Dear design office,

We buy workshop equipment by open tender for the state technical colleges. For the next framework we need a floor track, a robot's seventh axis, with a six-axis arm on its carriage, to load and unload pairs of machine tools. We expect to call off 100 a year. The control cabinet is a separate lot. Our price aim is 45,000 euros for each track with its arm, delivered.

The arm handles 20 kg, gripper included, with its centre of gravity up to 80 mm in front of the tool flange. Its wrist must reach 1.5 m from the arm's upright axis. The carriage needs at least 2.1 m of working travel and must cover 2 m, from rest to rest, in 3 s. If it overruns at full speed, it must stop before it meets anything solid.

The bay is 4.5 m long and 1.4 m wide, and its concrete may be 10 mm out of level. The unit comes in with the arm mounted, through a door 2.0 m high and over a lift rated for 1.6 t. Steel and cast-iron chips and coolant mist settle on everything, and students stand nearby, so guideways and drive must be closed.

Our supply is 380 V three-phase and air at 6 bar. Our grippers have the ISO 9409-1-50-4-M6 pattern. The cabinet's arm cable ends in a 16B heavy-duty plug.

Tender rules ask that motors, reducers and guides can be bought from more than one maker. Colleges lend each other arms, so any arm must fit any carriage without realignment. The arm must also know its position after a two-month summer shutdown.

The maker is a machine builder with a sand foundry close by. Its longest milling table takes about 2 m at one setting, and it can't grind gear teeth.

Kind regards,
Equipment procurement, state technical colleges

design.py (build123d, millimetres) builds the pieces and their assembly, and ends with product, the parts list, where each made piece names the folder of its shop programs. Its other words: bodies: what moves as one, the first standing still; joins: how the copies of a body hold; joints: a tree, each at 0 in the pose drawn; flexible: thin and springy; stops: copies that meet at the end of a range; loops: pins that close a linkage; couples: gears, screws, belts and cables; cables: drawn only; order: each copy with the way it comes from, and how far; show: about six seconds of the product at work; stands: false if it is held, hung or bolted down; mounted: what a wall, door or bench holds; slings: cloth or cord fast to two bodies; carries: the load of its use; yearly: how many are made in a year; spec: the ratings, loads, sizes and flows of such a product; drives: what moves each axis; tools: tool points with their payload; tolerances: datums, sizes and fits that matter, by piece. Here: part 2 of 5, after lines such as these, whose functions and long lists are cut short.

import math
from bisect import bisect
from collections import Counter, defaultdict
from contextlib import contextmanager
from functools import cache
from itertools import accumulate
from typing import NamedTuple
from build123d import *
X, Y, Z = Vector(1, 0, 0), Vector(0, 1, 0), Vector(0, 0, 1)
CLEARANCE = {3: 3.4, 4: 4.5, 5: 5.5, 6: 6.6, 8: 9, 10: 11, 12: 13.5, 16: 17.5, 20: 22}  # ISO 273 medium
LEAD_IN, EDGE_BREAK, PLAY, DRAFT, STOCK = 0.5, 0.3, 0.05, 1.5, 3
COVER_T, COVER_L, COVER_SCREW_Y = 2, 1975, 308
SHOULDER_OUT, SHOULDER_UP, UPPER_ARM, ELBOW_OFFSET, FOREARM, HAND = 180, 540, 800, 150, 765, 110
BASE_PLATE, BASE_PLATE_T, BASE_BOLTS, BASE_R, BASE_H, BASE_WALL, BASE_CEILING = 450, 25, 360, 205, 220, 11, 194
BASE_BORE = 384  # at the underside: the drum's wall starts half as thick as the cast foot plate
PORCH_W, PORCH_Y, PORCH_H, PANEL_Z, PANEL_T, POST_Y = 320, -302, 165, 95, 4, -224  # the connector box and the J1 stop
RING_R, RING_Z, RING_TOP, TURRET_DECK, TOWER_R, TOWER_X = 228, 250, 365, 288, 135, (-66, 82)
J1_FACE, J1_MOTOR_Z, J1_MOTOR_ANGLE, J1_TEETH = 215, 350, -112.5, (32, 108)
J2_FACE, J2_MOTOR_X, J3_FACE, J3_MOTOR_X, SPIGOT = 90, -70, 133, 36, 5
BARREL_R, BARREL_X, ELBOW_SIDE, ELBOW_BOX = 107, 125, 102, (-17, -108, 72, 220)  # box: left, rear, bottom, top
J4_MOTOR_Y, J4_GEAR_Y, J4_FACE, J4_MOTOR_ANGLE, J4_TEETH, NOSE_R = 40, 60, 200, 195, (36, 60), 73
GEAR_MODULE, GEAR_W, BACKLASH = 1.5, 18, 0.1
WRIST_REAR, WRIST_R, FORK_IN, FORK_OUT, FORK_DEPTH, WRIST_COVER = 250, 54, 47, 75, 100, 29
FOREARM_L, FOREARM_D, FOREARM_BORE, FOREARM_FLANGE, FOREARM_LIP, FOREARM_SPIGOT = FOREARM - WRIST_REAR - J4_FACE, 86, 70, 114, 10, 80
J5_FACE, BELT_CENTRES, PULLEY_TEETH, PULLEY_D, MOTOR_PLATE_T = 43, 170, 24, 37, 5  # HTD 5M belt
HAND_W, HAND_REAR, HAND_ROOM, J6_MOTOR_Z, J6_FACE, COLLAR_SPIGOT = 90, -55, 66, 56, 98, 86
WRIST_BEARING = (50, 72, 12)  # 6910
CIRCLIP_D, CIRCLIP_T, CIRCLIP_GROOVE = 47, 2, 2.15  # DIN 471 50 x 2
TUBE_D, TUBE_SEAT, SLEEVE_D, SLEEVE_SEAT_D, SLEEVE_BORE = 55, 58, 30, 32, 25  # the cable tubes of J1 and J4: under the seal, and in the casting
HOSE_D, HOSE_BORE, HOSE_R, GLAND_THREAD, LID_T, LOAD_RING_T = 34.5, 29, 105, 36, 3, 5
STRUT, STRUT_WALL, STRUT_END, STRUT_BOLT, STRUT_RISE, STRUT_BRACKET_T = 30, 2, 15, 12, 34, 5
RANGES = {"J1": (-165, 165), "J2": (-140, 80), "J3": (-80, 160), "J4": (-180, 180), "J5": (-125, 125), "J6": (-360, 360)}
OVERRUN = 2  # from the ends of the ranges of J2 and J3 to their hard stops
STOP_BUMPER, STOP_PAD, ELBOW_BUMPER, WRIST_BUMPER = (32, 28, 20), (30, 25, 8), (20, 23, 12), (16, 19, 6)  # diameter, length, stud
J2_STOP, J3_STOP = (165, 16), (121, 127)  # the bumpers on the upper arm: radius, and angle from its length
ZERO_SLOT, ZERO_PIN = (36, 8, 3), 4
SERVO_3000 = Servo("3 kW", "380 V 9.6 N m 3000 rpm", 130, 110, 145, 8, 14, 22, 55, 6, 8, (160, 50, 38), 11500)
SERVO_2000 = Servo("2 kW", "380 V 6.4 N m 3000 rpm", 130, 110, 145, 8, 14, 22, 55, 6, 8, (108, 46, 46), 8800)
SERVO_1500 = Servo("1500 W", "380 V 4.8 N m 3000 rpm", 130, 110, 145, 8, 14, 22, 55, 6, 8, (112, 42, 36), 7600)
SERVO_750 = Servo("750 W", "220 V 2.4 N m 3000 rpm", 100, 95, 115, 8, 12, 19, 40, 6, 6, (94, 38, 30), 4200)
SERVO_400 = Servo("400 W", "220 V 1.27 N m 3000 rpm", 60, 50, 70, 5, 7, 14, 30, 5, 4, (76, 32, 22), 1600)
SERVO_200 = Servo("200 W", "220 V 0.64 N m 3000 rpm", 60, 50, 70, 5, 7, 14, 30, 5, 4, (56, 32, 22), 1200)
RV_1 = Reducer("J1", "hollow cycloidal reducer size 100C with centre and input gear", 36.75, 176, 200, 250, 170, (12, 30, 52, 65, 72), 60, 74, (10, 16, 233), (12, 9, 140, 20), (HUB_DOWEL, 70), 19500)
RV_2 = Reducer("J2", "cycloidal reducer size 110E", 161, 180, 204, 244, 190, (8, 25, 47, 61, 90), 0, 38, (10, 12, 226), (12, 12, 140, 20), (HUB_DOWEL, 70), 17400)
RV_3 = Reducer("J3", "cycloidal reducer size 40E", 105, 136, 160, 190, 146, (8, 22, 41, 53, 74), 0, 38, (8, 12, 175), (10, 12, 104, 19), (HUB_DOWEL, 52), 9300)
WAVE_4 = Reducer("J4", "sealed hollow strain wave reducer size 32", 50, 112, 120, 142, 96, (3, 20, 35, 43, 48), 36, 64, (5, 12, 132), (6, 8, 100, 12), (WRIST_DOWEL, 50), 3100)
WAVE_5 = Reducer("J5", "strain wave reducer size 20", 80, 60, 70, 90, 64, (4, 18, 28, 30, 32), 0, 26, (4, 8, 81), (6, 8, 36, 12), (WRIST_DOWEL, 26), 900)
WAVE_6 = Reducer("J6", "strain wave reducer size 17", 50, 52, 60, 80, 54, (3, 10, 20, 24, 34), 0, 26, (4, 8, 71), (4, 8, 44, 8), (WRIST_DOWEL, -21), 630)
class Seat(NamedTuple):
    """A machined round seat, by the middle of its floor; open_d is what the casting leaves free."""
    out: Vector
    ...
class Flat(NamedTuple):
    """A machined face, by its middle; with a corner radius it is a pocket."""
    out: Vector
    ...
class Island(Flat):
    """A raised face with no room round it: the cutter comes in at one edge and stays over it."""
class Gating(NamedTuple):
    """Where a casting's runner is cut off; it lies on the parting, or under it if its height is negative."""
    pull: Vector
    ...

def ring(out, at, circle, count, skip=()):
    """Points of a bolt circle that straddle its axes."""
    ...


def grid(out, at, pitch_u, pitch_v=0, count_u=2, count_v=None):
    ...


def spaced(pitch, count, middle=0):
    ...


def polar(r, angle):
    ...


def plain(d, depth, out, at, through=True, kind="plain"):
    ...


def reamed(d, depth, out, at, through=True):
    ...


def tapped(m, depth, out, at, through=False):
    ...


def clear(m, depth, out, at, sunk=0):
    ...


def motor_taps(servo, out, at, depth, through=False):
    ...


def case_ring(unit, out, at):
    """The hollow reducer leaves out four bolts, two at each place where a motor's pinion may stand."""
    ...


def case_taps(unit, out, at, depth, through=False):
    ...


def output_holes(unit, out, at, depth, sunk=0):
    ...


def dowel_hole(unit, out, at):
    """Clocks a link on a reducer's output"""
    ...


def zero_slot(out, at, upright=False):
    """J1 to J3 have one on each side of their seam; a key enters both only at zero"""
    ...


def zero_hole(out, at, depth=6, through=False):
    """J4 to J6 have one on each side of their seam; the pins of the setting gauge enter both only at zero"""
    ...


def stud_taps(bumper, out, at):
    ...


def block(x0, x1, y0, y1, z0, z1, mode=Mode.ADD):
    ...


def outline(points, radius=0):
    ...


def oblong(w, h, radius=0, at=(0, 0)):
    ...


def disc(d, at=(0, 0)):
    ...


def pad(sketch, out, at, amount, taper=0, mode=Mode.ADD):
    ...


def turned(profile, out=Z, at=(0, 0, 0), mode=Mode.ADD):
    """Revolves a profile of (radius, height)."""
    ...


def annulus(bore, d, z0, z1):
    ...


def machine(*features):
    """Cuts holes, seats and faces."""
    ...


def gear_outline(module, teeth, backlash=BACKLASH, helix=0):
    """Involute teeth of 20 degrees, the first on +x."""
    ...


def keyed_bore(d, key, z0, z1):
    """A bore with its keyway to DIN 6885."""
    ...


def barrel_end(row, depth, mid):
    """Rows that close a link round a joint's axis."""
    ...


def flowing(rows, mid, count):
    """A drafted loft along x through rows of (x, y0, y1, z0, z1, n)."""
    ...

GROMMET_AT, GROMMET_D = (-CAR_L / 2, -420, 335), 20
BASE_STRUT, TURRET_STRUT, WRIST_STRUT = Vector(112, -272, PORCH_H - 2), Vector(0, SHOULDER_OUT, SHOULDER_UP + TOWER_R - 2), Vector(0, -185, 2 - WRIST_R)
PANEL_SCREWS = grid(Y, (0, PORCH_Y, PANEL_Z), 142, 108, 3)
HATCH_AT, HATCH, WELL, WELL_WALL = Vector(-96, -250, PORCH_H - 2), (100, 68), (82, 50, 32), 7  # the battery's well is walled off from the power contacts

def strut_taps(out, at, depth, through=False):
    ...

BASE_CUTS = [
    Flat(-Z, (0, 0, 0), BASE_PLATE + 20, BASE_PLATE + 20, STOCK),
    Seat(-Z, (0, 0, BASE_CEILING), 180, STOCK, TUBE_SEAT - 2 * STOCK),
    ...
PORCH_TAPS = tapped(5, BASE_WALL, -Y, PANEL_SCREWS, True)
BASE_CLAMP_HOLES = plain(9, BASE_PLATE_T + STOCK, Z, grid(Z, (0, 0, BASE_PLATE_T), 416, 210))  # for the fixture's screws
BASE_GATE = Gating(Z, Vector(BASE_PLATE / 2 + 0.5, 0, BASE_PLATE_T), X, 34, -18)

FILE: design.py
@cache
def base_skin():
    parting = (0, 0, BASE_PLATE_T)
    with BuildPart() as skin:
        pad(oblong(PORCH_W, 200, 10, (0, PORCH_Y - 2 * STOCK + 100)), Z, parting, PORCH_H - BASE_PLATE_T, DRAFT)
        fillet(skin.edges().group_by(Axis.Z)[-1], 5)
        split(bisect_by=Plane.XZ.offset(-PORCH_Y), keep=Keep.BOTTOM)
        pad(disc(2 * BASE_R), Z, parting, BASE_H + STOCK - BASE_PLATE_T, DRAFT)
        pad(oblong(52, 70, 12, (0, POST_Y + 10)), Z, parting, BASE_H + STOCK - BASE_PLATE_T, DRAFT)
        pad(oblong(BASE_PLATE, BASE_PLATE, 30), -Z, parting, BASE_PLATE_T + STOCK, DRAFT)
        for p in BASE_CLAMP_HOLES.at:
            pad(disc(24), Z, (p.X, p.Y, -STOCK), 10, 10, Mode.SUBTRACT)  # room for the clamp screws' heads
        pad(oblong(*WELL[:2], 6), Z, HATCH_AT - Z * WELL[2], WELL[2] + 3, -DRAFT, Mode.SUBTRACT)
    return skin.part


@cache
def base_room(past=1):
    """The hollow, which runs out past the casting's three openings. The drum's wall thickens toward the risers"""
    wide, roof, boss, hole = BASE_BORE / 2, BASE_H - 18, BASE_CEILING - STOCK, TUBE_SEAT / 2 - STOCK
    with BuildPart() as room:
        block(BASE_WALL - PORCH_W / 2 + 2, PORCH_W / 2 - BASE_WALL - 2, PORCH_Y + BASE_WALL, -100, BASE_PLATE_T + BASE_WALL, PORCH_H - BASE_WALL)
        turned([(0, -STOCK - past), (wide, -STOCK - past), (wide, -STOCK), (wide - 8, roof - 12), (wide - 20, roof), (95, roof), (84, boss), (hole, boss), (hole, BASE_H + STOCK + past), (0, BASE_H + STOCK + past)])
        pad(oblong(264, 90, 10), -Y, (0, PORCH_Y + 2 * BASE_WALL, PANEL_Z), 2 * BASE_WALL + 2 * STOCK + past)
        pad(oblong(*HATCH, 10), Z, HATCH_AT - Z * (WELL[2] + WELL_WALL), WELL[2], mode=Mode.SUBTRACT)
    return room.part


def casting(skin, room, gate, cuts):
    """The pattern maker rounds the inside corners to R3; they are drawn sharp"""
    with BuildPart() as piece:
        add(skin)
        extrude(Plane(gate.at, gate.outward, gate.pull) * oblong(3, gate.wide, at=(-1.5, 0)), gate.high)  # witness of the gate
        add(room, mode=Mode.SUBTRACT)
        machine(*cuts)
    return piece.part


def make_base():
    return casting(base_skin(), base_room(), BASE_GATE, [*BASE_CUTS, PORCH_TAPS, BASE_CLAMP_HOLES])


MOTOR_WALL = 20  # keeps the motor's screws out of the grease


def motor_bore(servo, at):
    """Bored through from the reducer's side, in line with its seat; the motor's side has only the lead-in."""
    cast = servo.pilot - 2 * STOCK
    return [Seat(X, at - X * (STOCK + 1), servo.pilot, MOTOR_WALL + STOCK + 1, cast, True), Seat(-X, at + X * LEAD_IN, servo.pilot, LEAD_IN, cast, True)]


J1_MOTOR = Vector(*polar(GEAR_MODULE * sum(J1_TEETH) / 2, J1_MOTOR_ANGLE), J1_MOTOR_Z)
J1_SEAT, J1_ROOF, J1_BOSS, J1_SEAL = J1_FACE + RV_1.levels[2], 316, 334, (TUBE_D, 72, 8)
SHOULDER = Vector(0, SHOULDER_OUT, SHOULDER_UP)
J2_SEAT = J2_FACE - RV_2.levels[2]
TOWER_ARCH, TOWER_ARCH_AT = (88, 170, 42), SHOULDER + (-8, -TOWER_R - 5, -18)  # a raised panel on the tower's back
EYE_BOSS, EYE_R, LUG_ANGLE, LUG_H, TURRET_ELBOW, HOLDER_TURN = 236, 206, -36, 95, Vector(152, -72, J1_BOSS), -25
EYE_ANGLES = (180, -LUG_ANGLE)
# Three eyes stand round the arm's centre of gravity, and take 130, 90 and 70 kg from a three-leg sling
EYES = [Vector(*polar(r, a), z - 2) for r, a, z in ((EYE_R, EYE_ANGLES[0], RING_TOP), (RING_R + 28, LUG_ANGLE, RING_Z + LUG_H), (EYE_R, EYE_ANGLES[1], RING_TOP))]
FITTING_HOLES = clear(5, 6, Z, grid(Z, (0, 0, 6), 0, 58, 1))


def stop_face(limit, way):
    """The face of a lug on the tower, square to the path of the J2 bumper: x points away from the axis, z at the bumper."""
    outward = Vector(0, *polar(1, 90 + limit + way * OVERRUN + J2_STOP[1]))
    against = outward.cross(X) * way
    return Plane(SHOULDER + X * (TOWER_X[1] - STOP_PAD[0] / 2) + outward * J2_STOP[0] - against * (STOP_BUMPER[0] / 2 + STOP_PAD[1]), outward, against)


# The peak torque puts 15 kN on a stop, and a crash at full speed about 75 kN; the bumper's stud shears at 150.
STOP_FACES = [stop_face(limit, way) for limit, way in zip(RANGES["J2"], (-1, 1))]
TURRET_CUTS = [
    Seat(-Z, (0, 0, J1_SEAT), 280, STOCK, RV_1.pilot - 2 * STOCK),
    Seat(-Z, (0, 0, J1_SEAT + 15), RV_1.pilot, 15, 174, True),
    Seat(-Z, (0, 0, J1_ROOF + J1_SEAL[2]), J1_SEAL[1], J1_SEAL[2], TUBE_D + 5, True),
    case_taps(RV_1, -Z, (0, 0, J1_SEAT), 21),
    Seat(X, SHOULDER + X * TOWER_X[1], 2 * TOWER_R + 4, STOCK, RV_2.flange),
    Seat(X, SHOULDER + X * J2_SEAT, RV_2.flange + 3, STOCK, RV_2.pilot - 2 * STOCK),
    Seat(X, SHOULDER + X * (J2_SEAT - 16), RV_2.pilot, 16, RV_2.pilot - 2 * STOCK, True),
    case_taps(RV_2, X, SHOULDER + X * J2_SEAT, 21),
    Seat(-X, SHOULDER + X * J2_MOTOR_X, 178, STOCK, SERVO_3000.pilot),
    *motor_bore(SERVO_3000, SHOULDER + X * J2_MOTOR_X),
    motor_taps(SERVO_3000, -X, SHOULDER + X * J2_MOTOR_X, 13),
    Flat(Z, J1_MOTOR, 142, 142, STOCK, 10),
    Seat(Z, J1_MOTOR - Z * 7, SERVO_2000.pilot, 7, 58, True),
    motor_taps(SERVO_2000, Z, J1_MOTOR, 13),
    Flat(Z, TURRET_STRUT, 240, 56, 2),
    strut_taps(Z, TURRET_STRUT, 13),
    *(Seat(Z, p, 28, 2) for p in EYES),
    tapped(10, 20, Z, EYES),
    *(stud_taps(STOP_PAD, face.z_dir, [face.origin]) for face in STOP_FACES),
    zero_slot(-Z, (BASE_R - 10, 0, BASE_H + 2 + ZERO_SLOT[2])),
    zero_slot(X, SHOULDER + (TOWER_X[1] - ZERO_SLOT[2], 0, TOWER_R - 5), upright=True),
    Seat(Z, TURRET_ELBOW, 86, STOCK),
    tapped(5, 12, Z, [TURRET_ELBOW + polar(p.Y, HOLDER_TURN) for p in FITTING_HOLES.at]),
]
TURRET_DRAINS = plain(9, 15, Z, [(*polar(165, a), TURRET_DECK) for a in (15, 165, 205, 300)])  # also take the fixture's screws
TOWER_CLAMP_HOLES = plain(8, 16, X, [(TOWER_X[1], y, 384) for y in (70, 230)])  # for the fixture's screws
SKIRT_CLAMP_HOLES = [plain(8, 16, out, grid(out, out * (BASE_R - 3) + Z * (BASE_H + 11), 56)) for out in (X, -X)]  # for the fixture's screws
J1_GREASE_PORTS = tapped(6, J1_BOSS - J1_ROOF, Z, [(52, -22, J1_BOSS), (-72, 14, J1_BOSS)], True)  # inlet and vent
J2_GREASE_PORTS = tapped(6, 16, -X, [SHOULDER + (TOWER_X[0], *polar(96, a)) for a in (0, 90)], True)  # inlet and vent
TURRET_STRUT_BOSS, TURRET_STRUT_WALL = (52, 20), 20  # inside the barrel: keeps the strut bracket's screws out of the grease
TURRET_GATE = Gating(Z, Vector(-EYE_BOSS - 0.5, 0, RING_Z), -X, 34, 18)


def tower_outline(inset=0):
    """The shoulder tower from the side: a barrel on a leg that leans forward."""
    r = TOWER_R - inset
    rear, top, front = (Vector(SHOULDER_OUT, SHOULDER_UP) + polar(r, a) for a in (178.5, 90, -25))
    foot = TURRET_DECK - 8
    with BuildSketch() as side:
        with BuildLine():
            ThreePointArc(front, top, rear)
            Polyline(rear, (rear.X - (rear.Y - foot) * math.tan(math.radians(DRAFT)), foot), (front.X - (front.Y - foot) * math.tan(math.radians(25)), foot), front)
        make_face()
    return side.sketch


@cache
def tower():
    (left, right), inside = TOWER_X, tower_outline(16)
    with BuildPart() as piece:
        pad(tower_outline(), X, (left, 0, 0), right - left)
        fillet(piece.faces().sort_by(Axis.X)[0].edges().sort_by(Axis.Z)[1:], 11)
        with BuildSketch(Plane.YZ.offset(left)) as pocket:
            add(inside)
            with Locations((SHOULDER_OUT, SHOULDER_UP)):
                Circle(TOWER_R - 4, mode=Mode.SUBTRACT)
                Rectangle(400, 250, mode=Mode.SUBTRACT)
            fillet(pocket.vertices().group_by(Axis.Y)[-1], 8)
        extrude(amount=right - left - 16, mode=Mode.SUBTRACT)
        with BuildSketch(Plane.YZ.offset(left + 16)) as corner:  # cores out the corner between the barrel and the back wall
            add(inside)
            with Locations((SHOULDER_OUT, SHOULDER_UP)):
                Circle(TOWER_R - 4, mode=Mode.SUBTRACT)
                Rectangle(TOWER_R, TOWER_R - 8, align=Align.MAX, mode=Mode.INTERSECT)
            fillet(corner.vertices().sort_by(Axis.Y)[-1], 6)
        extrude(amount=J2_SEAT - left - 24, mode=Mode.SUBTRACT)
        turned([(0, -5), (92, -5), (86, left - J2_MOTOR_X + STOCK), (0, left - J2_MOTOR_X + STOCK)], -X, SHOULDER + X * left)
        turned(annulus(0, 2 * TOWER_R - 2, -1, STOCK), X, SHOULDER + X * right)
        with BuildSketch(Plane.YZ.offset(left + 12), Plane.YZ.offset(right - 14)):
            with BuildLine():
                Polyline((-22, 345), (-22, TURRET_DECK), (52, TURRET_DECK), (52, 470), (45, 470))
                RadiusArc((45, 470), (-22, 345), 160)
            make_face()
        extrude(amount=12)
        pad(oblong(*TOWER_ARCH), Y, TOWER_ARCH_AT, 30)
        for face in STOP_FACES:  # stop lugs
            corners = [face.from_local_coords((u, 0, v)) for u, v in ((-28, 0), (18, 0), (18, -18), (-16, -55), (-28, -55))]
            pad(outline([(p.Y, p.Z) for p in corners]), X, X * right, -STOP_PAD[0] - 2)
    return piece.part


@cache
def turret_skin():
    lean = math.tan(math.radians(DRAFT))
    shield = SHOULDER_UP - 102
    with BuildPart() as skin:
        turned([(RING_R - 18, TURRET_DECK), (RING_R, RING_Z), (RING_R - lean * (shield - RING_Z), shield), (RING_R - 18 + lean * (shield - TURRET_DECK), shield)])
        pad(outline([(-300, RING_TOP), (70, RING_TOP), (165, shield + 1), (-300, shield + 1)]), X, (-300, 0, 0), 300, mode=Mode.SUBTRACT)  # the rim rises to brace the tower
        block(0, 300, -300, 300, RING_TOP, shield + 1, Mode.SUBTRACT)
        turned([(0, BASE_H + 2), (BASE_R - 4, BASE_H + 2), (BASE_R - 3, RING_Z), (RING_R, RING_Z), (RING_R - 16, TURRET_DECK + 8), (RING_R - 24, TURRET_DECK),
                (140, TURRET_DECK), (130, 302), (108, 302), (102, J1_BOSS - 5), (97, J1_BOSS), (0, J1_BOSS)])
        pad(oblong(134, 134, 16), Z, (J1_MOTOR.X, J1_MOTOR.Y, TURRET_DECK), J1_MOTOR_Z + STOCK - TURRET_DECK, DRAFT)
        for a in EYE_ANGLES:
            pad(Rot(0, 0, a) * oblong(56, 64, 8, (EYE_BOSS - 28, 0)), Z, (0, 0, RING_Z), RING_TOP - RING_Z, DRAFT)
        pad(Rot(0, 0, HOLDER_TURN) * oblong(90, 48, 22, (6, 0)), Z, (TURRET_ELBOW.X, TURRET_ELBOW.Y, TURRET_DECK), J1_BOSS + STOCK - TURRET_DECK, DRAFT)
        pad(Rot(0, 0, LUG_ANGLE) * oblong(84, 44, 12, (RING_R + 30, 0)), Z, (0, 0, RING_Z), LUG_H, DRAFT)  # lifting lug
        pad(oblong(44, 46, 6), -Z, (0, -POST_Y - 8, RING_Z), 24, DRAFT)  # stop dog
        add(tower())
    return skin.part


@cache
def turret_room(past=1):
    """The gear chamber of the first axis and the barrel of the second"""
    skirt, under, seat, hole = BASE_R - 14, TURRET_DECK - 15, J1_SEAT - STOCK, TUBE_D / 2 + 2.5
    left, right, bore = J2_MOTOR_X - STOCK - past, TOWER_X[1] + STOCK + past, RV_2.pilot / 2 - STOCK
    pilot, wall = SERVO_3000.pilot / 2 - STOCK, J2_MOTOR_X + MOTOR_WALL
    with BuildPart() as room:
        turned([(0, BASE_H + 2 - past), (skirt, BASE_H + 2 - past), (skirt - 1, under - 6), (skirt - 7, under), (140, under), (131, seat), (RV_1.pilot / 2 - STOCK, seat),
                (RV_1.pilot / 2 - STOCK, J1_SEAT + 12), (89, J1_SEAT + 12), (88, J1_ROOF), (hole, J1_ROOF), (hole, J1_BOSS + past), (0, J1_BOSS + past)])
        turned(annulus(0, 58, -73, STOCK + past), Z, J1_MOTOR)
        turned([(0, left), (pilot, left), (pilot, wall), (bore + 8, wall), (bore + 20, -38), (bore + 20, -8), (bore, 12), (bore, J2_SEAT + STOCK),
                (RV_2.flange / 2 + 3, J2_SEAT + STOCK), (RV_2.flange / 2 + 3, right), (0, right)], X, SHOULDER)
        pad(oblong(*TURRET_STRUT_BOSS), -Z, TURRET_STRUT + X * (wall + TURRET_STRUT_BOSS[0] / 2), TURRET_STRUT_WALL, mode=Mode.SUBTRACT)
    return room.part


def make_turret():
    return casting(turret_skin(), turret_room(), TURRET_GATE, [*TURRET_CUTS, TURRET_DRAINS, TOWER_CLAMP_HOLES, *SKIRT_CLAMP_HOLES, J1_GREASE_PORTS, J2_GREASE_PORTS])


# Upper arm: x runs from the shoulder to the elbow, y to its back, z out from the arm's middle plane.
ARM_PARTING = 150
ARM_ROWS = [(0, -120, 120, 89, 172, 7), (130, -90, 115, 95, 202, 7), (260, -64, 114, 112, 220, 7), (430, -52, 112, 123, 224, 7),
            (620, -50, 114, 130, 224, 7), (720, -82, 112, 131, 220, 7), (UPPER_ARM, -107, 107, 131, 215, 7)]
ARM_ROOM_ROWS = [(112, -66, 86, 116, 176, 3), (140, -75, 103, 108, 191, 6), (260, -52, 102, 124, 208, 6), (430, -40, 100, 135, 212, 6), (620, -38, 102, 142, 212, 6),
                 (680, -52, 101, 143, 210, 6), (706, -48, 84, 146, 200, 3)]
HUBS = [(0, RV_2, J2_FACE, 172, 176), (UPPER_ARM, RV_3, J3_FACE, 132, 218)]  # place, reducer, its face, well, cover's seat
HUB_WEB, HUB_RIM, HUB_RELIEF = 24, 15, 60
STOP_BOSS_H, STRUT_BOSS_H = 40, 24  # these two bosses go on inside the hollow
PORTS = [Vector(230, 25, 222), Vector(610, 32, 226)]
ARM_WINDOWS, ARM_STRUT = [(Vector(225, 5, 100), 46), (Vector(594, 22, 126), 34)], Vector(605, 61, J3_FACE - SPIGOT)
ARM_CLIP_TAPS = tapped(6, 22, -Z, [(142, 86, 94), *((x, y, J3_FACE - SPIGOT) for x, y in ((658, 42), (658, 58), (686, 78)))], True)  # for the user's hose clips
ARM_BUMPERS = [Vector(x, 0, face - SPIGOT) + polar(*stop) for (x, _, face, _, _), stop in zip(HUBS, (J2_STOP, J3_STOP))]
ARM_ZEROS = [Vector(TOWER_R - 5, 0, J2_FACE - SPIGOT), Vector(UPPER_ARM - BARREL_R + 3, 0, J3_FACE - SPIGOT)]
ARM_BOSSES = list(zip((*ARM_BUMPERS, ARM_STRUT, *ARM_ZEROS), (56, 30, 30, 22, 22), (32, 20, 20, 20, 20)))  # place, diameter, height
HUB_BOLTS = [output_holes(unit, Z, (x, 0, face + HUB_WEB), HUB_WEB) for x, unit, face, _, _ in HUBS]
GREASE_PORTS = tapped(10, HUB_WEB - 4, Z, [(x, 0, face + HUB_WEB - 2) for x, _, face, _, _ in HUBS], True)
UPPER_ARM_GATE = Gating(Z, Vector(ARM_ROWS[0][1] - 0.5, 0, ARM_PARTING), -X, 30, -18)
UPPER_ARM_CUTS = [
    *(Seat(-Z, (x, 0, face - SPIGOT), 220, STOCK, HUB_RELIEF) for x, _, face, _, _ in HUBS),
    *(Seat(-Z, p, d + 4, STOCK) for p, d, _ in ARM_BOSSES),
    *(Seat(-Z, (x, 0, face), unit.output, SPIGOT, HUB_RELIEF, True) for x, unit, face, _, _ in HUBS),
    *(dowel_hole(unit, -Z, (x, 0, face)) for x, unit, face, _, _ in HUBS),
    *(zero_slot(-Z, p + Z * ZERO_SLOT[2])._replace(depth=ZERO_SLOT[2] + STOCK) for p in ARM_ZEROS),
    tapped(STOP_BUMPER[2], STOP_BOSS_H, -Z, ARM_BUMPERS[:1], True),
    stud_taps(ELBOW_BUMPER, -Z, ARM_BUMPERS[1:]),
    tapped(STRUT_BOLT, STRUT_BOSS_H, -Z, [ARM_STRUT], True),
    ARM_CLIP_TAPS,
    *(Seat(Z, (x, 0, seat), well + 2 * HUB_RIM + 2, deep, well - 4) for (x, _, _, well, seat), deep in zip(HUBS, (24, 5))),
    *(Seat(Z, (x, 0, face + HUB_WEB), well - 8, STOCK, HUB_RELIEF) for x, _, face, well, _ in HUBS),
    *HUB_BOLTS,
    GREASE_PORTS,
    *(tapped(5, 12, Z, ring(Z, (x, 0, seat), well + HUB_RIM, 6)) for x, _, _, well, seat in HUBS),
    *(Seat(Z, p, 86, STOCK, 38) for p in PORTS),
    tapped(5, 20, Z, [p + Y * q.Y for p in PORTS for q in FITTING_HOLES.at], True),
]


@cache
def upper_arm_skin():
    rows = [*barrel_end(ARM_ROWS[0], ARM_ROWS[0][1], ARM_PARTING), *ARM_ROWS, *barrel_end(ARM_ROWS[-1], ARM_ROWS[-1][2], ARM_PARTING)[::-1]]
    with BuildPart() as skin:
        add(flowing(rows, ARM_PARTING, 40))
        for (x, unit, face, well, seat), d in zip(HUBS, (216, 198)):
            pad(disc(d), -Z, (x, 0, ARM_PARTING - 2), ARM_PARTING - 2 - face + SPIGOT + STOCK, DRAFT)
            pad(disc(well + 2 * HUB_RIM), Z, (x, 0, ARM_PARTING + 2), seat + STOCK - ARM_PARTING - 2, DRAFT)
            floor, relief = face + HUB_WEB, HUB_RELIEF / 2
            turned([(0, floor - 2), (relief, floor - 2), (relief + 3, floor + STOCK), (well / 2 - 3, floor + STOCK), (well / 2, seat), (well / 2 + 1, seat + 30), (0, seat + 30)], Z, (x, 0, 0), Mode.SUBTRACT)
            pad(disc(HUB_RELIEF), -Z, (x, 0, face + 2), 12, -20, Mode.SUBTRACT)
        for p, d, high in ARM_BOSSES:
            pad(disc(d), -Z, p + Z * high, high + STOCK, 3)
        for p in PORTS:
            pad(disc(82), Z, p - Z * 12, 12 + STOCK, 5)
    return skin.part


@cache
def upper_arm_room(past=1):
    with BuildPart() as room:
        add(flowing(ARM_ROOM_ROWS, 165, 24))
        for p in PORTS:
            turned(annulus(0, 40, -40, STOCK + past), Z, p)
        for p, d in ARM_WINDOWS:
            turned(annulus(0, d, -past, ARM_PARTING - p.Z), Z, p)
        for p, d, high in ((ARM_BUMPERS[0], 44, STOP_BOSS_H), (ARM_STRUT, 26, STRUT_BOSS_H)):
            pad(disc(d), Z, p, high, mode=Mode.SUBTRACT)
    return room.part


def make_upper_arm():
    return casting(upper_arm_skin(), upper_arm_room(), UPPER_ARM_GATE, UPPER_ARM_CUTS)


def load_ring_holes(unit):
    return output_holes(unit, Z, Z * LOAD_RING_T, LOAD_RING_T)


def load_ring(unit):
    """Spreads the preload of a hub's screws, whose heads would sink into the aluminium."""
    m, _, circle, _ = unit.output_bolts
    with BuildPart() as piece:
        turned(annulus(circle - 3 * m, circle + 2 * m - 2, 0, LOAD_RING_T))
        machine(load_ring_holes(unit))
    return piece.part


def make_shoulder_load_ring():
    return load_ring(RV_2)


def make_elbow_load_ring():
    return load_ring(RV_3)


def hub_cover_holes(well):
    return clear(5, LID_T, Z, ring(Z, (0, 0, LID_T), well + HUB_RIM, 6))


def hub_cover(well):
    with BuildPart() as cover:
        with BuildSketch():
            Circle(well / 2 + HUB_RIM)
        extrude(amount=LID_T)
        machine(hub_cover_holes(well))
    return cover.part


def make_shoulder_cover():
    return hub_cover(HUBS[0][3])


def make_elbow_cover():
    return hub_cover(HUBS[1][3])


# Elbow: the origin lies on the third axis, in the arm's middle plane; y runs along the forearm.
J3_SEAT, J4_SEAT, CASE_FRONT = J3_FACE - RV_3.levels[2], J4_FACE - WAVE_4.levels[2], 106
J4_AXIS = Vector(0, 0, ELBOW_OFFSET)
J4_OFF = polar(GEAR_MODULE * sum(J4_TEETH) / 2, J4_MOTOR_ANGLE)
J4_MOTOR = J4_AXIS + (J4_OFF[0], J4_MOTOR_Y, J4_OFF[1])
J3_CABLE_WAY, BOX_WALL = Vector(85, J4_MOTOR_Y, 128), 4
GLAND_AT = Vector(ELBOW_SIDE - 1, 81, 192)  # ahead of all that the upper arm sweeps
DUCT, DUCT_AT, DUCT_L = (42, 40, 10), Vector(71, J4_MOTOR_Y, GLAND_AT.Z), 60  # from the gland back into the box
GLAND_TAP = tapped(GLAND_THREAD, 16, X, [GLAND_AT], True)
BOX_BOSS_D, BOX_BOSS_H, BOX_SPOT_FACE = 18, 2, 12  # under the heads of the box's screws
ELBOW_BOX_SCREWS = [Vector(x, J4_MOTOR_Y, z) for x, z in ((30, 204), (80, 157), (2, 92))]
ELBOW_BOX_HOLES = clear(5, BOX_WALL + BOX_BOSS_H, -Y, [p - Y * (BOX_WALL + BOX_BOSS_H) for p in ELBOW_BOX_SCREWS], BOX_BOSS_H)._replace(sunk_d=BOX_SPOT_FACE)
J4_SCREWS = ring(-Y, J4_MOTOR, SERVO_750.circle, 4)
J3_GREASE_PORTS = [tapped(6, 31, out, [X * 73 + out * BARREL_R], True) for out in (-Y, Y)]  # inlet
J4_GREASE_PORTS = [tapped(6, 25, out, [J4_AXIS + Y * 120 + out * (NOSE_R + 1)], True) for out in (-Z, Z)]  # inlet and vent
J4_ZERO = zero_hole(X, J4_AXIS + (NOSE_R, J4_SEAT - 20, 0))
ELBOW_CLAMP_HOLES = plain(6.8, J3_SEAT - J3_MOTOR_X, X, [p for p in case_ring(RV_3, X, X * J3_SEAT) if abs(p.Z) < 30])  # four tap drills go through, for the fixture's screws
SLEEVE_SEAT = Seat(-Y, J4_AXIS + Y * (J4_MOTOR_Y + 3), SLEEVE_SEAT_D + 8, 3)  # the box shuts the sleeve's collar in
ELBOW_GATE = Gating(Y, Vector(80, 0, -BARREL_R - 0.5), -Z, 34, 11)
ELBOW_CUTS = [
    Flat(X, (BARREL_X, 0, 0), 2 * BARREL_R + 20, 2 * BARREL_R + 20, STOCK + 1),
    Seat(X, (J3_SEAT, 0, 0), RV_3.flange + 3, STOCK, RV_3.pilot - 2 * STOCK),
    Seat(X, (J3_SEAT - 14, 0, 0), RV_3.pilot, 14, RV_3.pilot - 2 * STOCK, True),
    case_taps(RV_3, X, (J3_SEAT, 0, 0), 19),
    zero_slot(X, (BARREL_X - ZERO_SLOT[2], 0, 3 - BARREL_R), upright=True),
    Seat(X, GLAND_AT, 49, STOCK),
    GLAND_TAP,
    Island(-X, (J3_MOTOR_X, 0, 0), 146, 146, STOCK + 1),
    *motor_bore(SERVO_1500, X * J3_MOTOR_X),
    motor_taps(SERVO_1500, -X, (J3_MOTOR_X, 0, 0), 13),
    *J3_GREASE_PORTS,
    Flat(-Y, (-55, J4_MOTOR_Y, 147), 150, 170, STOCK, 11),
    Flat(-Y, (55, J4_MOTOR_Y, 171), 120, 122, STOCK, 11),
    Seat(-Y, J4_MOTOR + Y * 6, SERVO_750.pilot, 6, 62, True),
    tapped(SERVO_750.screw, 14, -Y, J4_SCREWS[:1], True),
    tapped(SERVO_750.screw, 16, -Y, J4_SCREWS[1:]),
    SLEEVE_SEAT,
    Seat(-Y, SLEEVE_SEAT.at + Y * 12, SLEEVE_SEAT_D, 12, fit=True),
    plain(GROMMET_D, CASE_FRONT - J4_MOTOR_Y + STOCK, Y, [(J3_CABLE_WAY.X, CASE_FRONT, J3_CABLE_WAY.Z)]),
    tapped(5, 12, -Y, ELBOW_BOX_SCREWS),
    Flat(Y, J4_AXIS + Y * J4_SEAT, 160, 160, STOCK),
    Seat(Y, J4_AXIS + Y * (J4_SEAT - 9), WAVE_4.pilot, 9, 100, True),
    case_taps(WAVE_4, Y, J4_AXIS + Y * J4_SEAT, 12),
]


def gear_case_outline():
    """Seen from behind, with z up."""
    with BuildSketch() as case:
        with Locations((J4_MOTOR.X, J4_MOTOR.Z)):
            RectangleRounded(108, 108, 14)
        add(outline([(-100, 78), (J3_MOTOR_X + 4, 78), (J3_MOTOR_X + 4, 25), (ELBOW_SIDE, 25), (ELBOW_SIDE, 225), (-35, 225), (-100, 170)], 12))
        with Locations((0, ELBOW_OFFSET)):
            Circle(NOSE_R + 3)
    return case.sketch


@cache
def elbow_skin():
    face = J3_MOTOR_X + 1
    with BuildPart() as skin:
        turned([(0, face - 0.5), (BARREL_R - 7, face + 2), (BARREL_R - 2, face + 4), (BARREL_R, face + 9), (BARREL_R, BARREL_X + STOCK), (0, BARREL_X + 2 * STOCK)], X)
        pad(oblong(136, 136, 22), -X, (face + 4, 0, 0), 5 + STOCK, 10)
        pad(oblong(ELBOW_SIDE - face - 10, 68, 6, ((ELBOW_SIDE + face + 10) / 2, 36)), -Y, (0, 0, 0), BARREL_R - 1, DRAFT)  # saddle under the box
        extrude(Plane.XZ.offset(STOCK - J4_MOTOR_Y) * gear_case_outline(), CASE_FRONT - J4_MOTOR_Y + STOCK, dir=Y)
        pad(disc(2 * NOSE_R + 2), Y, J4_AXIS + Y * CASE_FRONT, J4_SEAT + STOCK - CASE_FRONT, 2)
        pad(disc(48), X, GLAND_AT, STOCK, 10)
        with BuildSketch(Plane.YZ.offset(ELBOW_SIDE + 2)):  # stop ridge, with radial ends
            spare = OVERRUN + math.degrees(math.asin(ELBOW_BUMPER[0] / 2 / J3_STOP[0]))
            ends = [90 + J3_STOP[1] - limit - way * spare for limit, way in zip(RANGES["J3"], (-1, 1))]
            Circle(BARREL_R + 22)
            Polygon((0, 0), polar(2 * BARREL_R, ends[0]), (2 * BARREL_R, 0), polar(2 * BARREL_R, ends[1]), align=None, mode=Mode.INTERSECT)
        extrude(amount=18)
    return skin.part


@cache
def elbow_room(past=1):
    """The barrel of the third axis, the gear chamber of the fourth and the cable duct"""
    left, right, bore, wall = J3_MOTOR_X - STOCK - past, BARREL_X + 2 * STOCK + past, RV_3.pilot / 2 - STOCK, J4_MOTOR_Y + 14
    pilot, floor = SERVO_1500.pilot / 2 - STOCK, J3_MOTOR_X + MOTOR_WALL
    with BuildPart() as room:
        turned([(0, left), (pilot, left), (pilot, floor), (bore, floor), (bore, J3_SEAT + STOCK), (RV_3.flange / 2 + 3, J3_SEAT + STOCK), (RV_3.flange / 2 + 3, right), (0, right)], X)
        turned(annulus(0, 100, wall, J4_SEAT + STOCK + past), Y, J4_AXIS)
        turned([(0, -STOCK - past), (31, -STOCK - past), (31, 14), (34, 14), (34, 52), (0, 52)], Y, J4_MOTOR)
        pad(oblong(*DUCT), Y, DUCT_AT - Y * (STOCK + past), DUCT_L + STOCK + past)
    return room.part


def make_elbow_housing():
    return casting(elbow_skin(), elbow_room(), ELBOW_GATE, [*ELBOW_CUTS, ELBOW_CLAMP_HOLES, *J4_GREASE_PORTS, J4_ZERO])


LID_SCREWS = [(x, ELBOW_BOX[1], z) for x in (ELBOW_BOX[0] + 8, ELBOW_SIDE - 8) for z in spaced((ELBOW_BOX[3] - ELBOW_BOX[2] - 16) / 4, 5, (ELBOW_BOX[2] + ELBOW_BOX[3]) / 2)]
LID_HOLES = clear(4, COVER_T, -Y, [Vector(p) - Y * COVER_T for p in LID_SCREWS])


def elbow_box_outline(inset=0):
    left, _, bottom, top = ELBOW_BOX
    return oblong(ELBOW_SIDE - left - 2 * inset, top - bottom - 2 * inset, 9 - inset, ((left + ELBOW_SIDE) / 2, (bottom + top) / 2))


def elbow_box_body(inset):
    """It rides over the barrel of the third axis."""
    with BuildPart() as body:
        pad(elbow_box_outline(inset), -Y, (0, J4_MOTOR_Y - inset, 0), J4_MOTOR_Y - inset - ELBOW_BOX[1])
        with BuildSketch(Plane.YZ.offset(18 - inset)):
            SlotCenterPoint((50, 0), (0, 0), 2 * (BARREL_R + 4 + inset))
        extrude(amount=ELBOW_SIDE, mode=Mode.SUBTRACT)
    return body.part


ELBOW_BOX_CUTS = [ELBOW_BOX_HOLES, tapped(4, 14, -Y, LID_SCREWS, True)]


def elbow_box_casting(stock=STOCK):
    with BuildPart() as box:
        add(elbow_box_body(0))
        if stock:
            pad(elbow_box_outline() - oblong(200, 200, at=(118, BARREL_R - 96)), -Y, (0, J4_MOTOR_Y + stock, 0), stock)
        add(elbow_box_body(BOX_WALL), mode=Mode.SUBTRACT)
        for p in LID_SCREWS:
            pad(disc(12), Y, p, 14)
        for p in ELBOW_BOX_HOLES.at:
            pad(disc(BOX_BOSS_D), Y, p, BOX_BOSS_H)
        pad(oblong(150, 34, 10), X, (ELBOW_BOX[0], -16, J4_MOTOR.Z), 24, mode=Mode.SUBTRACT)  # the motor's plugs reach in here
        pad(oblong(*DUCT), Y, DUCT_AT - Y * BOX_WALL, BOX_WALL + stock, mode=Mode.SUBTRACT)
        pad(disc(SLEEVE_BORE + 14), -Y, J4_AXIS + Y * (J4_MOTOR_Y - BOX_WALL), 8, mode=Mode.SUBTRACT)  # room for the sleeve's grommet
        for d, p in ((SLEEVE_BORE, J4_AXIS + Y * J4_MOTOR_Y), (GROMMET_D + 1, J3_CABLE_WAY)):
            pad(disc(d), Y, p - Y * BOX_WALL, BOX_WALL + stock, mode=Mode.SUBTRACT)
    return box.part


def make_elbow_box():
    with BuildPart() as box:
        add(elbow_box_casting(stock=0))
        machine(*ELBOW_BOX_CUTS)
    return box.part


def make_elbow_lid():
    with BuildPart() as lid:
        pad(elbow_box_outline(), -Y, (0, ELBOW_BOX[1], 0), COVER_T)
        machine(LID_HOLES)
    return lid.part


PINION_HUB, PINION_FROM, PINION_TO = 36, 6, SERVO_750.shaft_l + 0.5
PINION_TEETH_FROM = J4_GEAR_Y - J4_MOTOR_Y - 1


# The J4 gears reach 13 m/s. No machine here grinds teeth, so they are finish-hobbed in tempered steel and see no quench after it
def make_j4_pinion():
    with BuildPart() as pinion:
        turned(annulus(0, PINION_HUB, PINION_FROM, PINION_TEETH_FROM))
        pad(gear_outline(GEAR_MODULE, J4_TEETH[0]), Z, (0, 0, PINION_TEETH_FROM), PINION_TO - PINION_TEETH_FROM)
        keyed_bore(SERVO_750.shaft, SERVO_750.key, PINION_FROM, PINION_TO)
    return pinion.part


WHEEL_RECESS, J4_SEAL = 3, (SLEEVE_D, 40, 7)
WHEEL_HOLES = clear(4, GEAR_W - WHEEL_RECESS, -Z, ring(Z, (0, 0, 0), 54, 4), 5)


def make_j4_wheel():
    with BuildPart() as wheel:
        pad(gear_outline(GEAR_MODULE, J4_TEETH[1]), Z, (0, 0, 0), GEAR_W)
        machine(plain(WAVE_4.bore, GEAR_W, -Z, [(0, 0, 0)]), Seat(Z, (0, 0, GEAR_W - WHEEL_RECESS), WAVE_4.input, WHEEL_RECESS, fit=True), WHEEL_HOLES)
        machine(Seat(-Z, Z * J4_SEAL[2], J4_SEAL[1], J4_SEAL[2], fit=True))
    return wheel.part


def make_end_washer():
    with BuildPart() as washer:
        with BuildSketch():
            Circle(14)
            Circle(CLEARANCE[6] / 2, mode=Mode.SUBTRACT)
        extrude(amount=LID_T)
    return washer.part


class Bush(NamedTuple):
    """A tube with a collar, which stands on z = 0."""
    bore: float
    d: float
    length: float
    collar: float
    collar_t: float
    nose: tuple = ()  # (radius, z) of a thinner end, from the tip

    @property
    def outside(self):
        r = self.d / 2
        nose = self.nose or [(r - LEAD_IN, -self.length)]
        return [*nose, (r, nose[-1][1] + 2), (r, 0), (self.collar / 2, 0), (self.collar / 2, self.collar_t)]


# Each tube's ground sealing land passes clear through its press seat, and enters the lip on a cone.
TUBE_L, SLEEVE_L, SLEEVE_LAND = J1_BOSS + 2 - BASE_CEILING, J4_FACE - J4_MOTOR_Y - 23, (-30, -11)
TUBE_LAND = (7 - TUBE_L, BASE_CEILING - J1_FACE)
CABLE_TUBE = Bush(47, TUBE_SEAT + 0.06, TUBE_L, 66, 4, ((TUBE_D / 2 - 2, -TUBE_L), *((TUBE_D / 2, z) for z in TUBE_LAND)))
CABLE_SLEEVE = Bush(SLEEVE_BORE, SLEEVE_SEAT_D + 0.06, SLEEVE_L, SLEEVE_SEAT_D + 4, 2.8,
                    (*((SLEEVE_D / 2 - 1, z) for z in (-SLEEVE_L, SLEEVE_LAND[0] - 4)), *((SLEEVE_D / 2, z) for z in SLEEVE_LAND)))
STRUT_BUSH = Bush(13, 18, STRUT + 1, 22, 3)


def bush(b):
    with BuildPart() as piece:
        turned([(b.bore / 2, -b.length), *b.outside, (b.bore / 2, b.collar_t)])
    return piece.part


def make_cable_tube():  # keeps the harness off the gears of the first axis
    return bush(CABLE_TUBE)


def make_cable_sleeve():  # keeps the wrist's cables off the hollow input shaft
    return bush(CABLE_SLEEVE)


# The trunnion slips into the hand and is screwed to it. Its bearing sits on it to k5, between a shoulder and a circlip, and floats in the fork.
TRUNNION_BORE, TRUNNION_SPIGOT, TRUNNION_FLANGE, TRUNNION_T, TRUNNION_SHOULDER = 42, 50, 70, 4, FORK_OUT - WRIST_BEARING[2] - HAND_W / 2
TRUNNION_R, TRUNNION_GROOVE = WRIST_BEARING[0] / 2 + 0.005, TRUNNION_SHOULDER + WRIST_BEARING[2]
TRUNNION_TIP = TRUNNION_GROOVE + 7
TRUNNION_MOUTH = [(TRUNNION_BORE / 2 + 1, TRUNNION_TIP), (TRUNNION_BORE / 2, TRUNNION_TIP - 1)]

TRUNNION_FRONT = [(TRUNNION_R - LEAD_IN, TRUNNION_TIP), (TRUNNION_R, TRUNNION_TIP - 1), (TRUNNION_R, TRUNNION_SHOULDER), (27, TRUNNION_SHOULDER), (27, TRUNNION_T), (TRUNNION_FLANGE / 2, TRUNNION_T)]
TRUNNION_REAR = [(TRUNNION_FLANGE / 2, 0), (TRUNNION_SPIGOT / 2 - 0.01, 0), (TRUNNION_SPIGOT / 2 - 0.01, LEAD_IN - 5), (TRUNNION_SPIGOT / 2 - 0.01 - LEAD_IN, -5)]
TRUNNION_HOLES = clear(4, TRUNNION_T, Z, ring(Z, Z * TRUNNION_T, 62, 6))


def make_trunnion():
    with BuildPart() as trunnion:
        turned([*TRUNNION_MOUTH[::-1], *TRUNNION_FRONT, *TRUNNION_REAR, (TRUNNION_BORE / 2, TRUNNION_REAR[-1][1])])
        turned(annulus(CIRCLIP_D, TRUNNION_FLANGE, TRUNNION_GROOVE, TRUNNION_GROOVE + CIRCLIP_GROOVE), mode=Mode.SUBTRACT)
        machine(TRUNNION_HOLES)
    return trunnion.part


def make_strut_bush():  # keeps the bolt from crushing the tube
    return bush(STRUT_BUSH)


FOREARM_HOLES = [output_holes(WAVE_4, Z * -end, (0, 0, end * (FOREARM_L / 2 - FOREARM_LIP)), FOREARM_LIP) for end in (-1, 1)]
FOREARM_DOWELS = [dowel_hole(WAVE_4, Z * end, Z * end * FOREARM_L / 2) for end in (-1, 1)]
FOREARM_ZERO = zero_hole(X, (FOREARM_D / 2, 0, FOREARM_LIP + 15 - FOREARM_L / 2), 5)
FOREARM_END = [(FOREARM_SPIGOT / 2 - 0.02 - LEAD_IN, 3), (FOREARM_SPIGOT / 2 - 0.02, 3 - LEAD_IN), (FOREARM_SPIGOT / 2 - 0.02, 0), (FOREARM_FLANGE / 2 - 1, 0), (FOREARM_FLANGE / 2, -1)]


def make_forearm():
    half = [(r, z + FOREARM_L / 2) for r, z in [(FOREARM_BORE / 2, 3), *FOREARM_END, (FOREARM_FLANGE / 2, -FOREARM_LIP), (FOREARM_D / 2 + 1, -FOREARM_LIP), (FOREARM_D / 2, -FOREARM_LIP - 1)]]
    with BuildPart() as forearm:
        turned([*half, *((r, -z) for r, z in half[::-1])])
        machine(*FOREARM_HOLES, *FOREARM_DOWELS, FOREARM_ZERO)
    return forearm.part


# Wrist: the origin is the wrist's centre; y runs along the forearm.
J5_SEAT = J5_FACE + WAVE_5.levels[1]
J5_MOTOR = Vector(-J5_SEAT, -BELT_CENTRES, 0)
CHEEK_REAR = WRIST_REAR - 14
WRIST_COVER_SCREWS = [(y, z) for y in (-222, -114, -56) for z in (-44, 44)]
MOTOR_PLATE_SCREWS = grid(X, J5_MOTOR, 52, 84)
GUIDE_RING_AT, AIR_FITTING_AT = Vector(-20, -172, WRIST_R - 2), Vector(28, -212, WRIST_R - 2)
J5_ZERO = (-43, 12)  # along and across the hand
LEAD_SOCKET_AT, LEAD_SOCKET = Vector(FORK_OUT, -92, 0), (16, 62, 18)  # the J6 motor's leads end here, under the cover
LEAD_SOCKET_HOLES = clear(4, LEAD_SOCKET[2], X, grid(X, X * LEAD_SOCKET[2], 0, 50, 1))
WRIST_STOPS = stud_taps(WRIST_BUMPER, Y, grid(Y, (0, -FORK_DEPTH, 0), 0, 50, 1))  # the hand's collar meets these before the tool flange meets the fork
WRIST_DOWEL_HOLE = dowel_hole(WAVE_4, -Y, (0, -WRIST_REAR, 0))
WRIST_GATE = Gating(Z, Vector(FORK_OUT + STOCK + 1, -FORK_DEPTH, 0), X, 26, 14)
WRIST_CUTS = [
    *(Flat(X * side, (side * FORK_OUT, -90, 0), 350, 120, STOCK + 1) for side in (-1, 1)),
    Seat(-X, (-J5_SEAT, 0, 0), WAVE_5.flange + 2, FORK_OUT - J5_SEAT, 56),
    Seat(-X, (1 - FORK_IN, 0, 0), WAVE_5.pilot, J5_SEAT - FORK_IN + 1, 56, True),
    Flat(-X, J5_MOTOR, 84, 98, FORK_OUT - J5_SEAT, 9),
    case_taps(WAVE_5, -X, (-J5_SEAT, 0, 0), J5_SEAT - FORK_IN, True),
    tapped(4, 10, -X, MOTOR_PLATE_SCREWS),
    Seat(X, (FORK_IN - 2, 0, 0), WRIST_BEARING[1] + 0.02, FORK_OUT - FORK_IN + 2, 56, True),
    zero_hole(X, (FORK_OUT, *J5_ZERO), FORK_OUT - FORK_IN, True),
    tapped(4, 10, X, [LEAD_SOCKET_AT + Z * p.Z for p in LEAD_SOCKET_HOLES.at]),
    *(tapped(4, 10, X * side, [(side * FORK_OUT, y, z) for y, z in WRIST_COVER_SCREWS]) for side in (-1, 1)),
    Flat(-Y, (0, -WRIST_REAR, 0), 130, 130, STOCK + 2),
    Seat(-Y, (0, 4 - WRIST_REAR, 0), FOREARM_SPIGOT, 4, 56, True),
    WRIST_DOWEL_HOLE,
    tapped(WAVE_4.output_bolts[0], 13, -Y, ring(Y, (0, -WRIST_REAR, 0), WAVE_4.output_bolts[2], WAVE_4.output_bolts[1])),
    *(Seat(Z, p, 28, 2) for p in (GUIDE_RING_AT, AIR_FITTING_AT)),
    tapped(10, 16, Z, [GUIDE_RING_AT, AIR_FITTING_AT], True),
    Flat(-Z, WRIST_STRUT - X * 16, 90, 46, 2, 9),
    strut_taps(-Z, WRIST_STRUT, 16, True),
]


def cheek_outline(inset=0, rear=CHEEK_REAR):
    with BuildSketch() as side:
        with Locations((inset - rear, 0)):
            Rectangle(rear - inset, 2 * (WRIST_R - inset), align=(Align.MIN, Align.CENTER))
        fillet(side.vertices().group_by(Axis.X)[0], 18 - inset)
        Circle(WRIST_R - inset)
    return side.sketch


@cache
def wrist_skin():
    out, front = FORK_OUT + STOCK + 1, WRIST_R + 20
    plan = outline([(-out, -CHEEK_REAR - 1), (out, -CHEEK_REAR - 1), (out, front), (FORK_IN, front), (FORK_IN, -FORK_DEPTH), (-FORK_IN, -FORK_DEPTH), (-FORK_IN, front), (-out, front)], 4)
    with BuildPart() as skin:
        extrude(plan, WRIST_R + 2, taper=DRAFT)
        mirror(about=Plane.XY)
        pad(cheek_outline(rear=CHEEK_REAR + 2), X, (-out - 1, 0, 0), 2 * out + 2, mode=Mode.INTERSECT)
        turned([(0, -STOCK - 2), (FOREARM_FLANGE / 2, -STOCK), (FOREARM_FLANGE / 2, 16), (48, 30), (0, 30)], Y, (0, -WRIST_REAR, 0))
    return skin.part


@cache
def wrist_room(past=1):
    """The motor's tunnel, the cable way and the fork's eyes"""
    out = FORK_OUT + STOCK + 1 + past
    with BuildPart() as room:
        pad(oblong(92, 72, 8, (-BELT_CENTRES - 10, 0)), X, (-out, 0, 0), 2 * out)
        turned(annulus(0, 56, -STOCK - 2 - past, 40), Y, (0, -WRIST_REAR, 0))
        turned(annulus(0, 56, -out, out), X)
    return room.part


def make_wrist_body():
    return casting(wrist_skin(), wrist_room(), WRIST_GATE, [*WRIST_CUTS, WRIST_STOPS])


WRIST_COVER_HOLES = clear(4, WRIST_COVER, Z, [(y, z, WRIST_COVER) for y, z in WRIST_COVER_SCREWS], 11)
WRIST_COVER_GATE = Gating(Z, Vector(-CHEEK_REAR - 0.5, 0, 0), -X, 24, 8)
WRIST_COVER_CUTS = [Flat(-Z, ((WRIST_R - CHEEK_REAR) / 2, 0, 0), CHEEK_REAR + WRIST_R + 40, 2 * WRIST_R + 2, STOCK), WRIST_COVER_HOLES]


def wrist_cover_skin():
    with BuildPart() as skin:
        extrude(cheek_outline(), WRIST_COVER, taper=3)
        fillet(skin.edges().group_by(Axis.Z)[-1], 6)
        extrude(cheek_outline(), -STOCK, taper=3)
    return skin.part


def wrist_cover_room(past=1):
    with BuildPart() as room:
        pad(cheek_outline(BOX_WALL + 1), Z, Z * -(STOCK + past), STOCK + past + WRIST_COVER - BOX_WALL)
        fillet(room.edges().group_by(Axis.Z)[-1], 2)
        with BuildSketch(), Locations(WRIST_COVER_SCREWS):
            Circle(7)
        extrude(amount=WRIST_COVER + past, both=True, mode=Mode.SUBTRACT)
    return room.part


def make_wrist_cover():
    return casting(wrist_cover_skin(), wrist_cover_room(), WRIST_COVER_GATE, WRIST_COVER_CUTS)


MOTOR_PLATE_TAPS = motor_taps(SERVO_400, -Z, (0, 0, 0), MOTOR_PLATE_T, True)


def make_motor_plate():  # its slots set the belt's tension
    with BuildPart() as plate:
        with BuildSketch():
            RectangleRounded(76, 97, 9)
            Circle(SERVO_400.pilot / 2 + 0.15, mode=Mode.SUBTRACT)
            with Locations([(p.Y - J5_MOTOR.Y, p.Z) for p in MOTOR_PLATE_SCREWS]):
                SlotOverall(10, CLEARANCE[4], mode=Mode.SUBTRACT)
        extrude(amount=MOTOR_PLATE_T)
        machine(MOTOR_PLATE_TAPS)
    return plate.part


# Hand: the origin is the wrist's centre; z runs out through the tool flange.
HAND_FRONT, HAND_WEB = J6_MOTOR_Z + 3, 6
HAND_ROWS = [(HAND_REAR - STOCK, -42, 42, -43, 43, 4), (-20, -46, 46, -44, 44, 4), (25, -47, 47, -44, 44, 3.5), (HAND_FRONT + STOCK, -47, 47, -46, 46, 2.4)]
HAND_BOLTS = output_holes(WAVE_5, -X, (-J5_FACE, 0, 0), HAND_WEB)
COLLAR_SCREWS = [polar(39, a) for a in range(0, 360, 90)]
HAND_CAP_H = 16
LEAD_SIDE, LEAD_GROOVE = 12, (18, 14, 4)  # the J6 motor's leads slide in along this groove
HAND_ZERO = zero_hole(-Y, (0, HAND_ROWS[2][1], 35))
HAND_CAP_HOLES = clear(4, HAND_CAP_H, -Z, grid(Z, (0, 0, HAND_REAR - HAND_CAP_H), 76), 11)
HAND_GATE = Gating(X, Vector(0, HAND_ROWS[2][2] + 0.5, 35), Y, 18, 8)
HAND_CUTS = [
    *(Seat(X * side, (side * HAND_W / 2, 0, 0), 76, STOCK, 42 * (side > 0)) for side in (-1, 1)),
    Seat(X, (HAND_ROOM / 2 - 3, 0, 0), TRUNNION_SPIGOT, (HAND_W - HAND_ROOM) / 2 + 3, 44, True),
    tapped(4, 16, X, [(HAND_W / 2, p.X, p.Y) for p in TRUNNION_HOLES.at], True),
    zero_hole(X, (HAND_W / 2, -J5_ZERO[1], J5_ZERO[0]), 8),
    Seat(X, (HAND_WEB - J5_FACE, 0, 0), 48, 6),
    Seat(-X, (-J5_FACE, 0, 0), WAVE_5.output, HAND_W / 2 - J5_FACE, 0, True),
    HAND_BOLTS,
    dowel_hole(WAVE_5, -X, (-J5_FACE, 0, 0)),
    Flat(Z, (0, 0, HAND_FRONT), 120, 120, STOCK),
    Seat(Z, (0, 0, J6_MOTOR_Z), COLLAR_SPIGOT, HAND_FRONT - J6_MOTOR_Z, HAND_ROOM, True),
    tapped(4, 11, Z, [(x, y, J6_MOTOR_Z) for x, y in COLLAR_SCREWS]),
    Flat(-Z, (0, 0, HAND_REAR), 120, 120, STOCK),
    tapped(4, 10, -Z, [p + Z * HAND_CAP_H for p in HAND_CAP_HOLES.at]),
]


@cache
def hand_skin():
    with BuildPart() as skin:
        add(Plane((0, 0, 0), x_dir=Z, z_dir=X) * flowing(HAND_ROWS, 0, 10))
        for side in (-1, 1):
            pad(disc(72), X * side, X * side * 20, HAND_W / 2 + STOCK - 20, 3)
    return skin.part


@cache
def hand_room(past=1):
    with BuildPart() as room:
        pad(oblong(HAND_ROOM, HAND_ROOM, 12), Z, (0, 0, HAND_REAR - STOCK - past), HAND_FRONT - HAND_REAR + 2 * (STOCK + past))
        turned(annulus(0, 44, 0, HAND_W / 2 + STOCK + past), X)
        pad(oblong(*LEAD_GROOVE, (SERVO_200.frame / 2, LEAD_SIDE)), Z, (0, 0, 0), HAND_FRONT + STOCK + past)
    return room.part


def make_hand_housing():
    return casting(hand_skin(), hand_room(), HAND_GATE, [*HAND_CUTS, HAND_ZERO])


def make_hand_cap():
    with BuildPart() as cap:
        pad(oblong(86, 84, 24), -Z, (0, 0, HAND_REAR), HAND_CAP_H, 4)
        fillet(cap.edges().group_by(Axis.Z)[0], 9)
        pad(oblong(62, 72, 16), -Z, (0, 0, HAND_REAR), HAND_CAP_H - 4, 4, Mode.SUBTRACT)
        machine(HAND_CAP_HOLES._replace(sunk_d=11))
    return cap.part


J6_SEAT = J6_FACE - WAVE_6.levels[2]
COLLAR_HOLES = clear(4, J6_SEAT - J6_MOTOR_Z, Z, [(x, y, J6_SEAT) for x, y in COLLAR_SCREWS], 5)
COLLAR_CUTS = [COLLAR_HOLES, case_taps(WAVE_6, Z, (0, 0, J6_SEAT), 9), motor_taps(SERVO_200, -Z, (0, 0, J6_MOTOR_Z), 11)]
COLLAR_OUTSIDE = [(COLLAR_SPIGOT / 2 - 0.02 - LEAD_IN, J6_MOTOR_Z), (COLLAR_SPIGOT / 2 - 0.02, J6_MOTOR_Z + LEAD_IN), (COLLAR_SPIGOT / 2 - 0.02, HAND_FRONT + 0.5),
                  (HAND_W / 2, HAND_FRONT + 0.5), (HAND_W / 2, J6_SEAT - 1), (HAND_W / 2 - 1, J6_SEAT)]


def recess(d, mouth, floor, bore):
    """The profile of a turned pilot bore, from its mouth inward."""
    return [(d / 2 + LEAD_IN, mouth), (d / 2, mouth + math.copysign(LEAD_IN, floor - mouth)), (d / 2, floor), (bore / 2, floor)]


COLLAR_BORE = 36
COLLAR_REAR, COLLAR_FRONT = recess(SERVO_200.pilot, J6_MOTOR_Z, J6_MOTOR_Z + 4, COLLAR_BORE), recess(WAVE_6.pilot, J6_SEAT, J6_FACE - WAVE_6.levels[4] - 1, COLLAR_BORE)


def make_hand_collar():
    with BuildPart() as collar:
        turned([*COLLAR_OUTSIDE, *COLLAR_FRONT, *COLLAR_REAR[::-1]])
        machine(*COLLAR_CUTS)
    return collar.part


# Tool face to ISO 9409-1-50-4-M6
FLANGE_D, FLANGE_CIRCLE, FLANGE_PILOT, FLANGE_BORE, FLANGE_BACK = 63, 50, 31.5, 20, J6_FACE - 2
FLANGE_REAR, FLANGE_FRONT = recess(WAVE_6.output, FLANGE_BACK, J6_FACE, FLANGE_BORE), recess(FLANGE_PILOT, HAND, HAND - 6, FLANGE_BORE)
FLANGE_BOLTS = output_holes(WAVE_6, Z, (0, 0, HAND), HAND - J6_FACE, 6)
FLANGE_CUTS = [FLANGE_BOLTS, tapped(6, HAND - FLANGE_BACK, Z, ring(Z, (0, 0, HAND), FLANGE_CIRCLE, 4), True), reamed(6, 7, Z, [(FLANGE_CIRCLE / 2, 0, HAND)], False)]
FLANGE_PINS = [dowel_hole(WAVE_6, -Z, Z * J6_FACE), zero_hole(-Y, (0, -FLANGE_D / 2, HAND - 7), 4)]


def make_tool_flange():
    with BuildPart() as flange:
        turned([(FLANGE_D / 2, FLANGE_BACK), (FLANGE_D / 2, HAND - 1), (FLANGE_D / 2 - 1, HAND), *FLANGE_FRONT, *FLANGE_REAR[::-1]])
        machine(*FLANGE_CUTS, *FLANGE_PINS)
    return flange.part


# Connector panel: x as on the base, y up, z out of the box.
MAIN_PLUG, SPARE_PORT, USER_PLUG = (-72, -21), (-72, 27), (62, 22)
MAIN_SIZE, USER_SIZE, SPARE_SIZE = (82, 35, 103, 32), (48, 35, 70, 32), (76, 20, 92, 12)  # cut-out and screw pitches; housings 16B and 6B to EN 175301-801
BOARD_SIZE, BOARD_T, BOARD_SCREWS, BOARD_PLUG, STANDOFF = (74, 42), 1.6, 66, (-20, 10), 8


def port_screws(at, size, z):
    return grid(Z, (*at, z), *size[2:])


PANEL_HOLES = clear(5, PANEL_T, Z, [(p.X, p.Z - PANEL_Z, PANEL_T) for p in PANEL_SCREWS])
PANEL_PORTS = [(MAIN_PLUG, MAIN_SIZE), (USER_PLUG, USER_SIZE), (SPARE_PORT, SPARE_SIZE)]
PANEL_EARTH = clear(6, PANEL_T, Z, [(0, -34, PANEL_T)])
PANEL_TAPS = tapped(4, PANEL_T, Z, [p for at, size in PANEL_PORTS for p in port_screws(at, size, PANEL_T)], True)


def make_connector_panel():
    with BuildPart() as panel:
        with BuildSketch():
            RectangleRounded(PORCH_W - 20, 126, 6)
            for at, size in PANEL_PORTS:
                add(oblong(*size[:2], 3, at), mode=Mode.SUBTRACT)
        extrude(amount=PANEL_T)
        machine(PANEL_HOLES, PANEL_TAPS, PANEL_EARTH)
    return panel.part


BLANK_HOLES = clear(4, LID_T, Z, port_screws((0, 0), SPARE_SIZE, LID_T))


def make_blanking_plate():
    with BuildPart() as plate:
        with BuildSketch():
            RectangleRounded(SPARE_SIZE[0] + 30, SPARE_SIZE[1] + 18, 4)
        extrude(amount=LID_T)
        machine(BLANK_HOLES)
    return plate.part


BOARD_HOLES = plain(3.2, BOARD_T, Z, grid(Z, (0, 0, BOARD_T), BOARD_SCREWS))
BOARD_PEGS = plain(2.6, BOARD_T, Z, [(23.2, 3, BOARD_T), (-23.2, 15, BOARD_T)])  # of the AA cell's holder
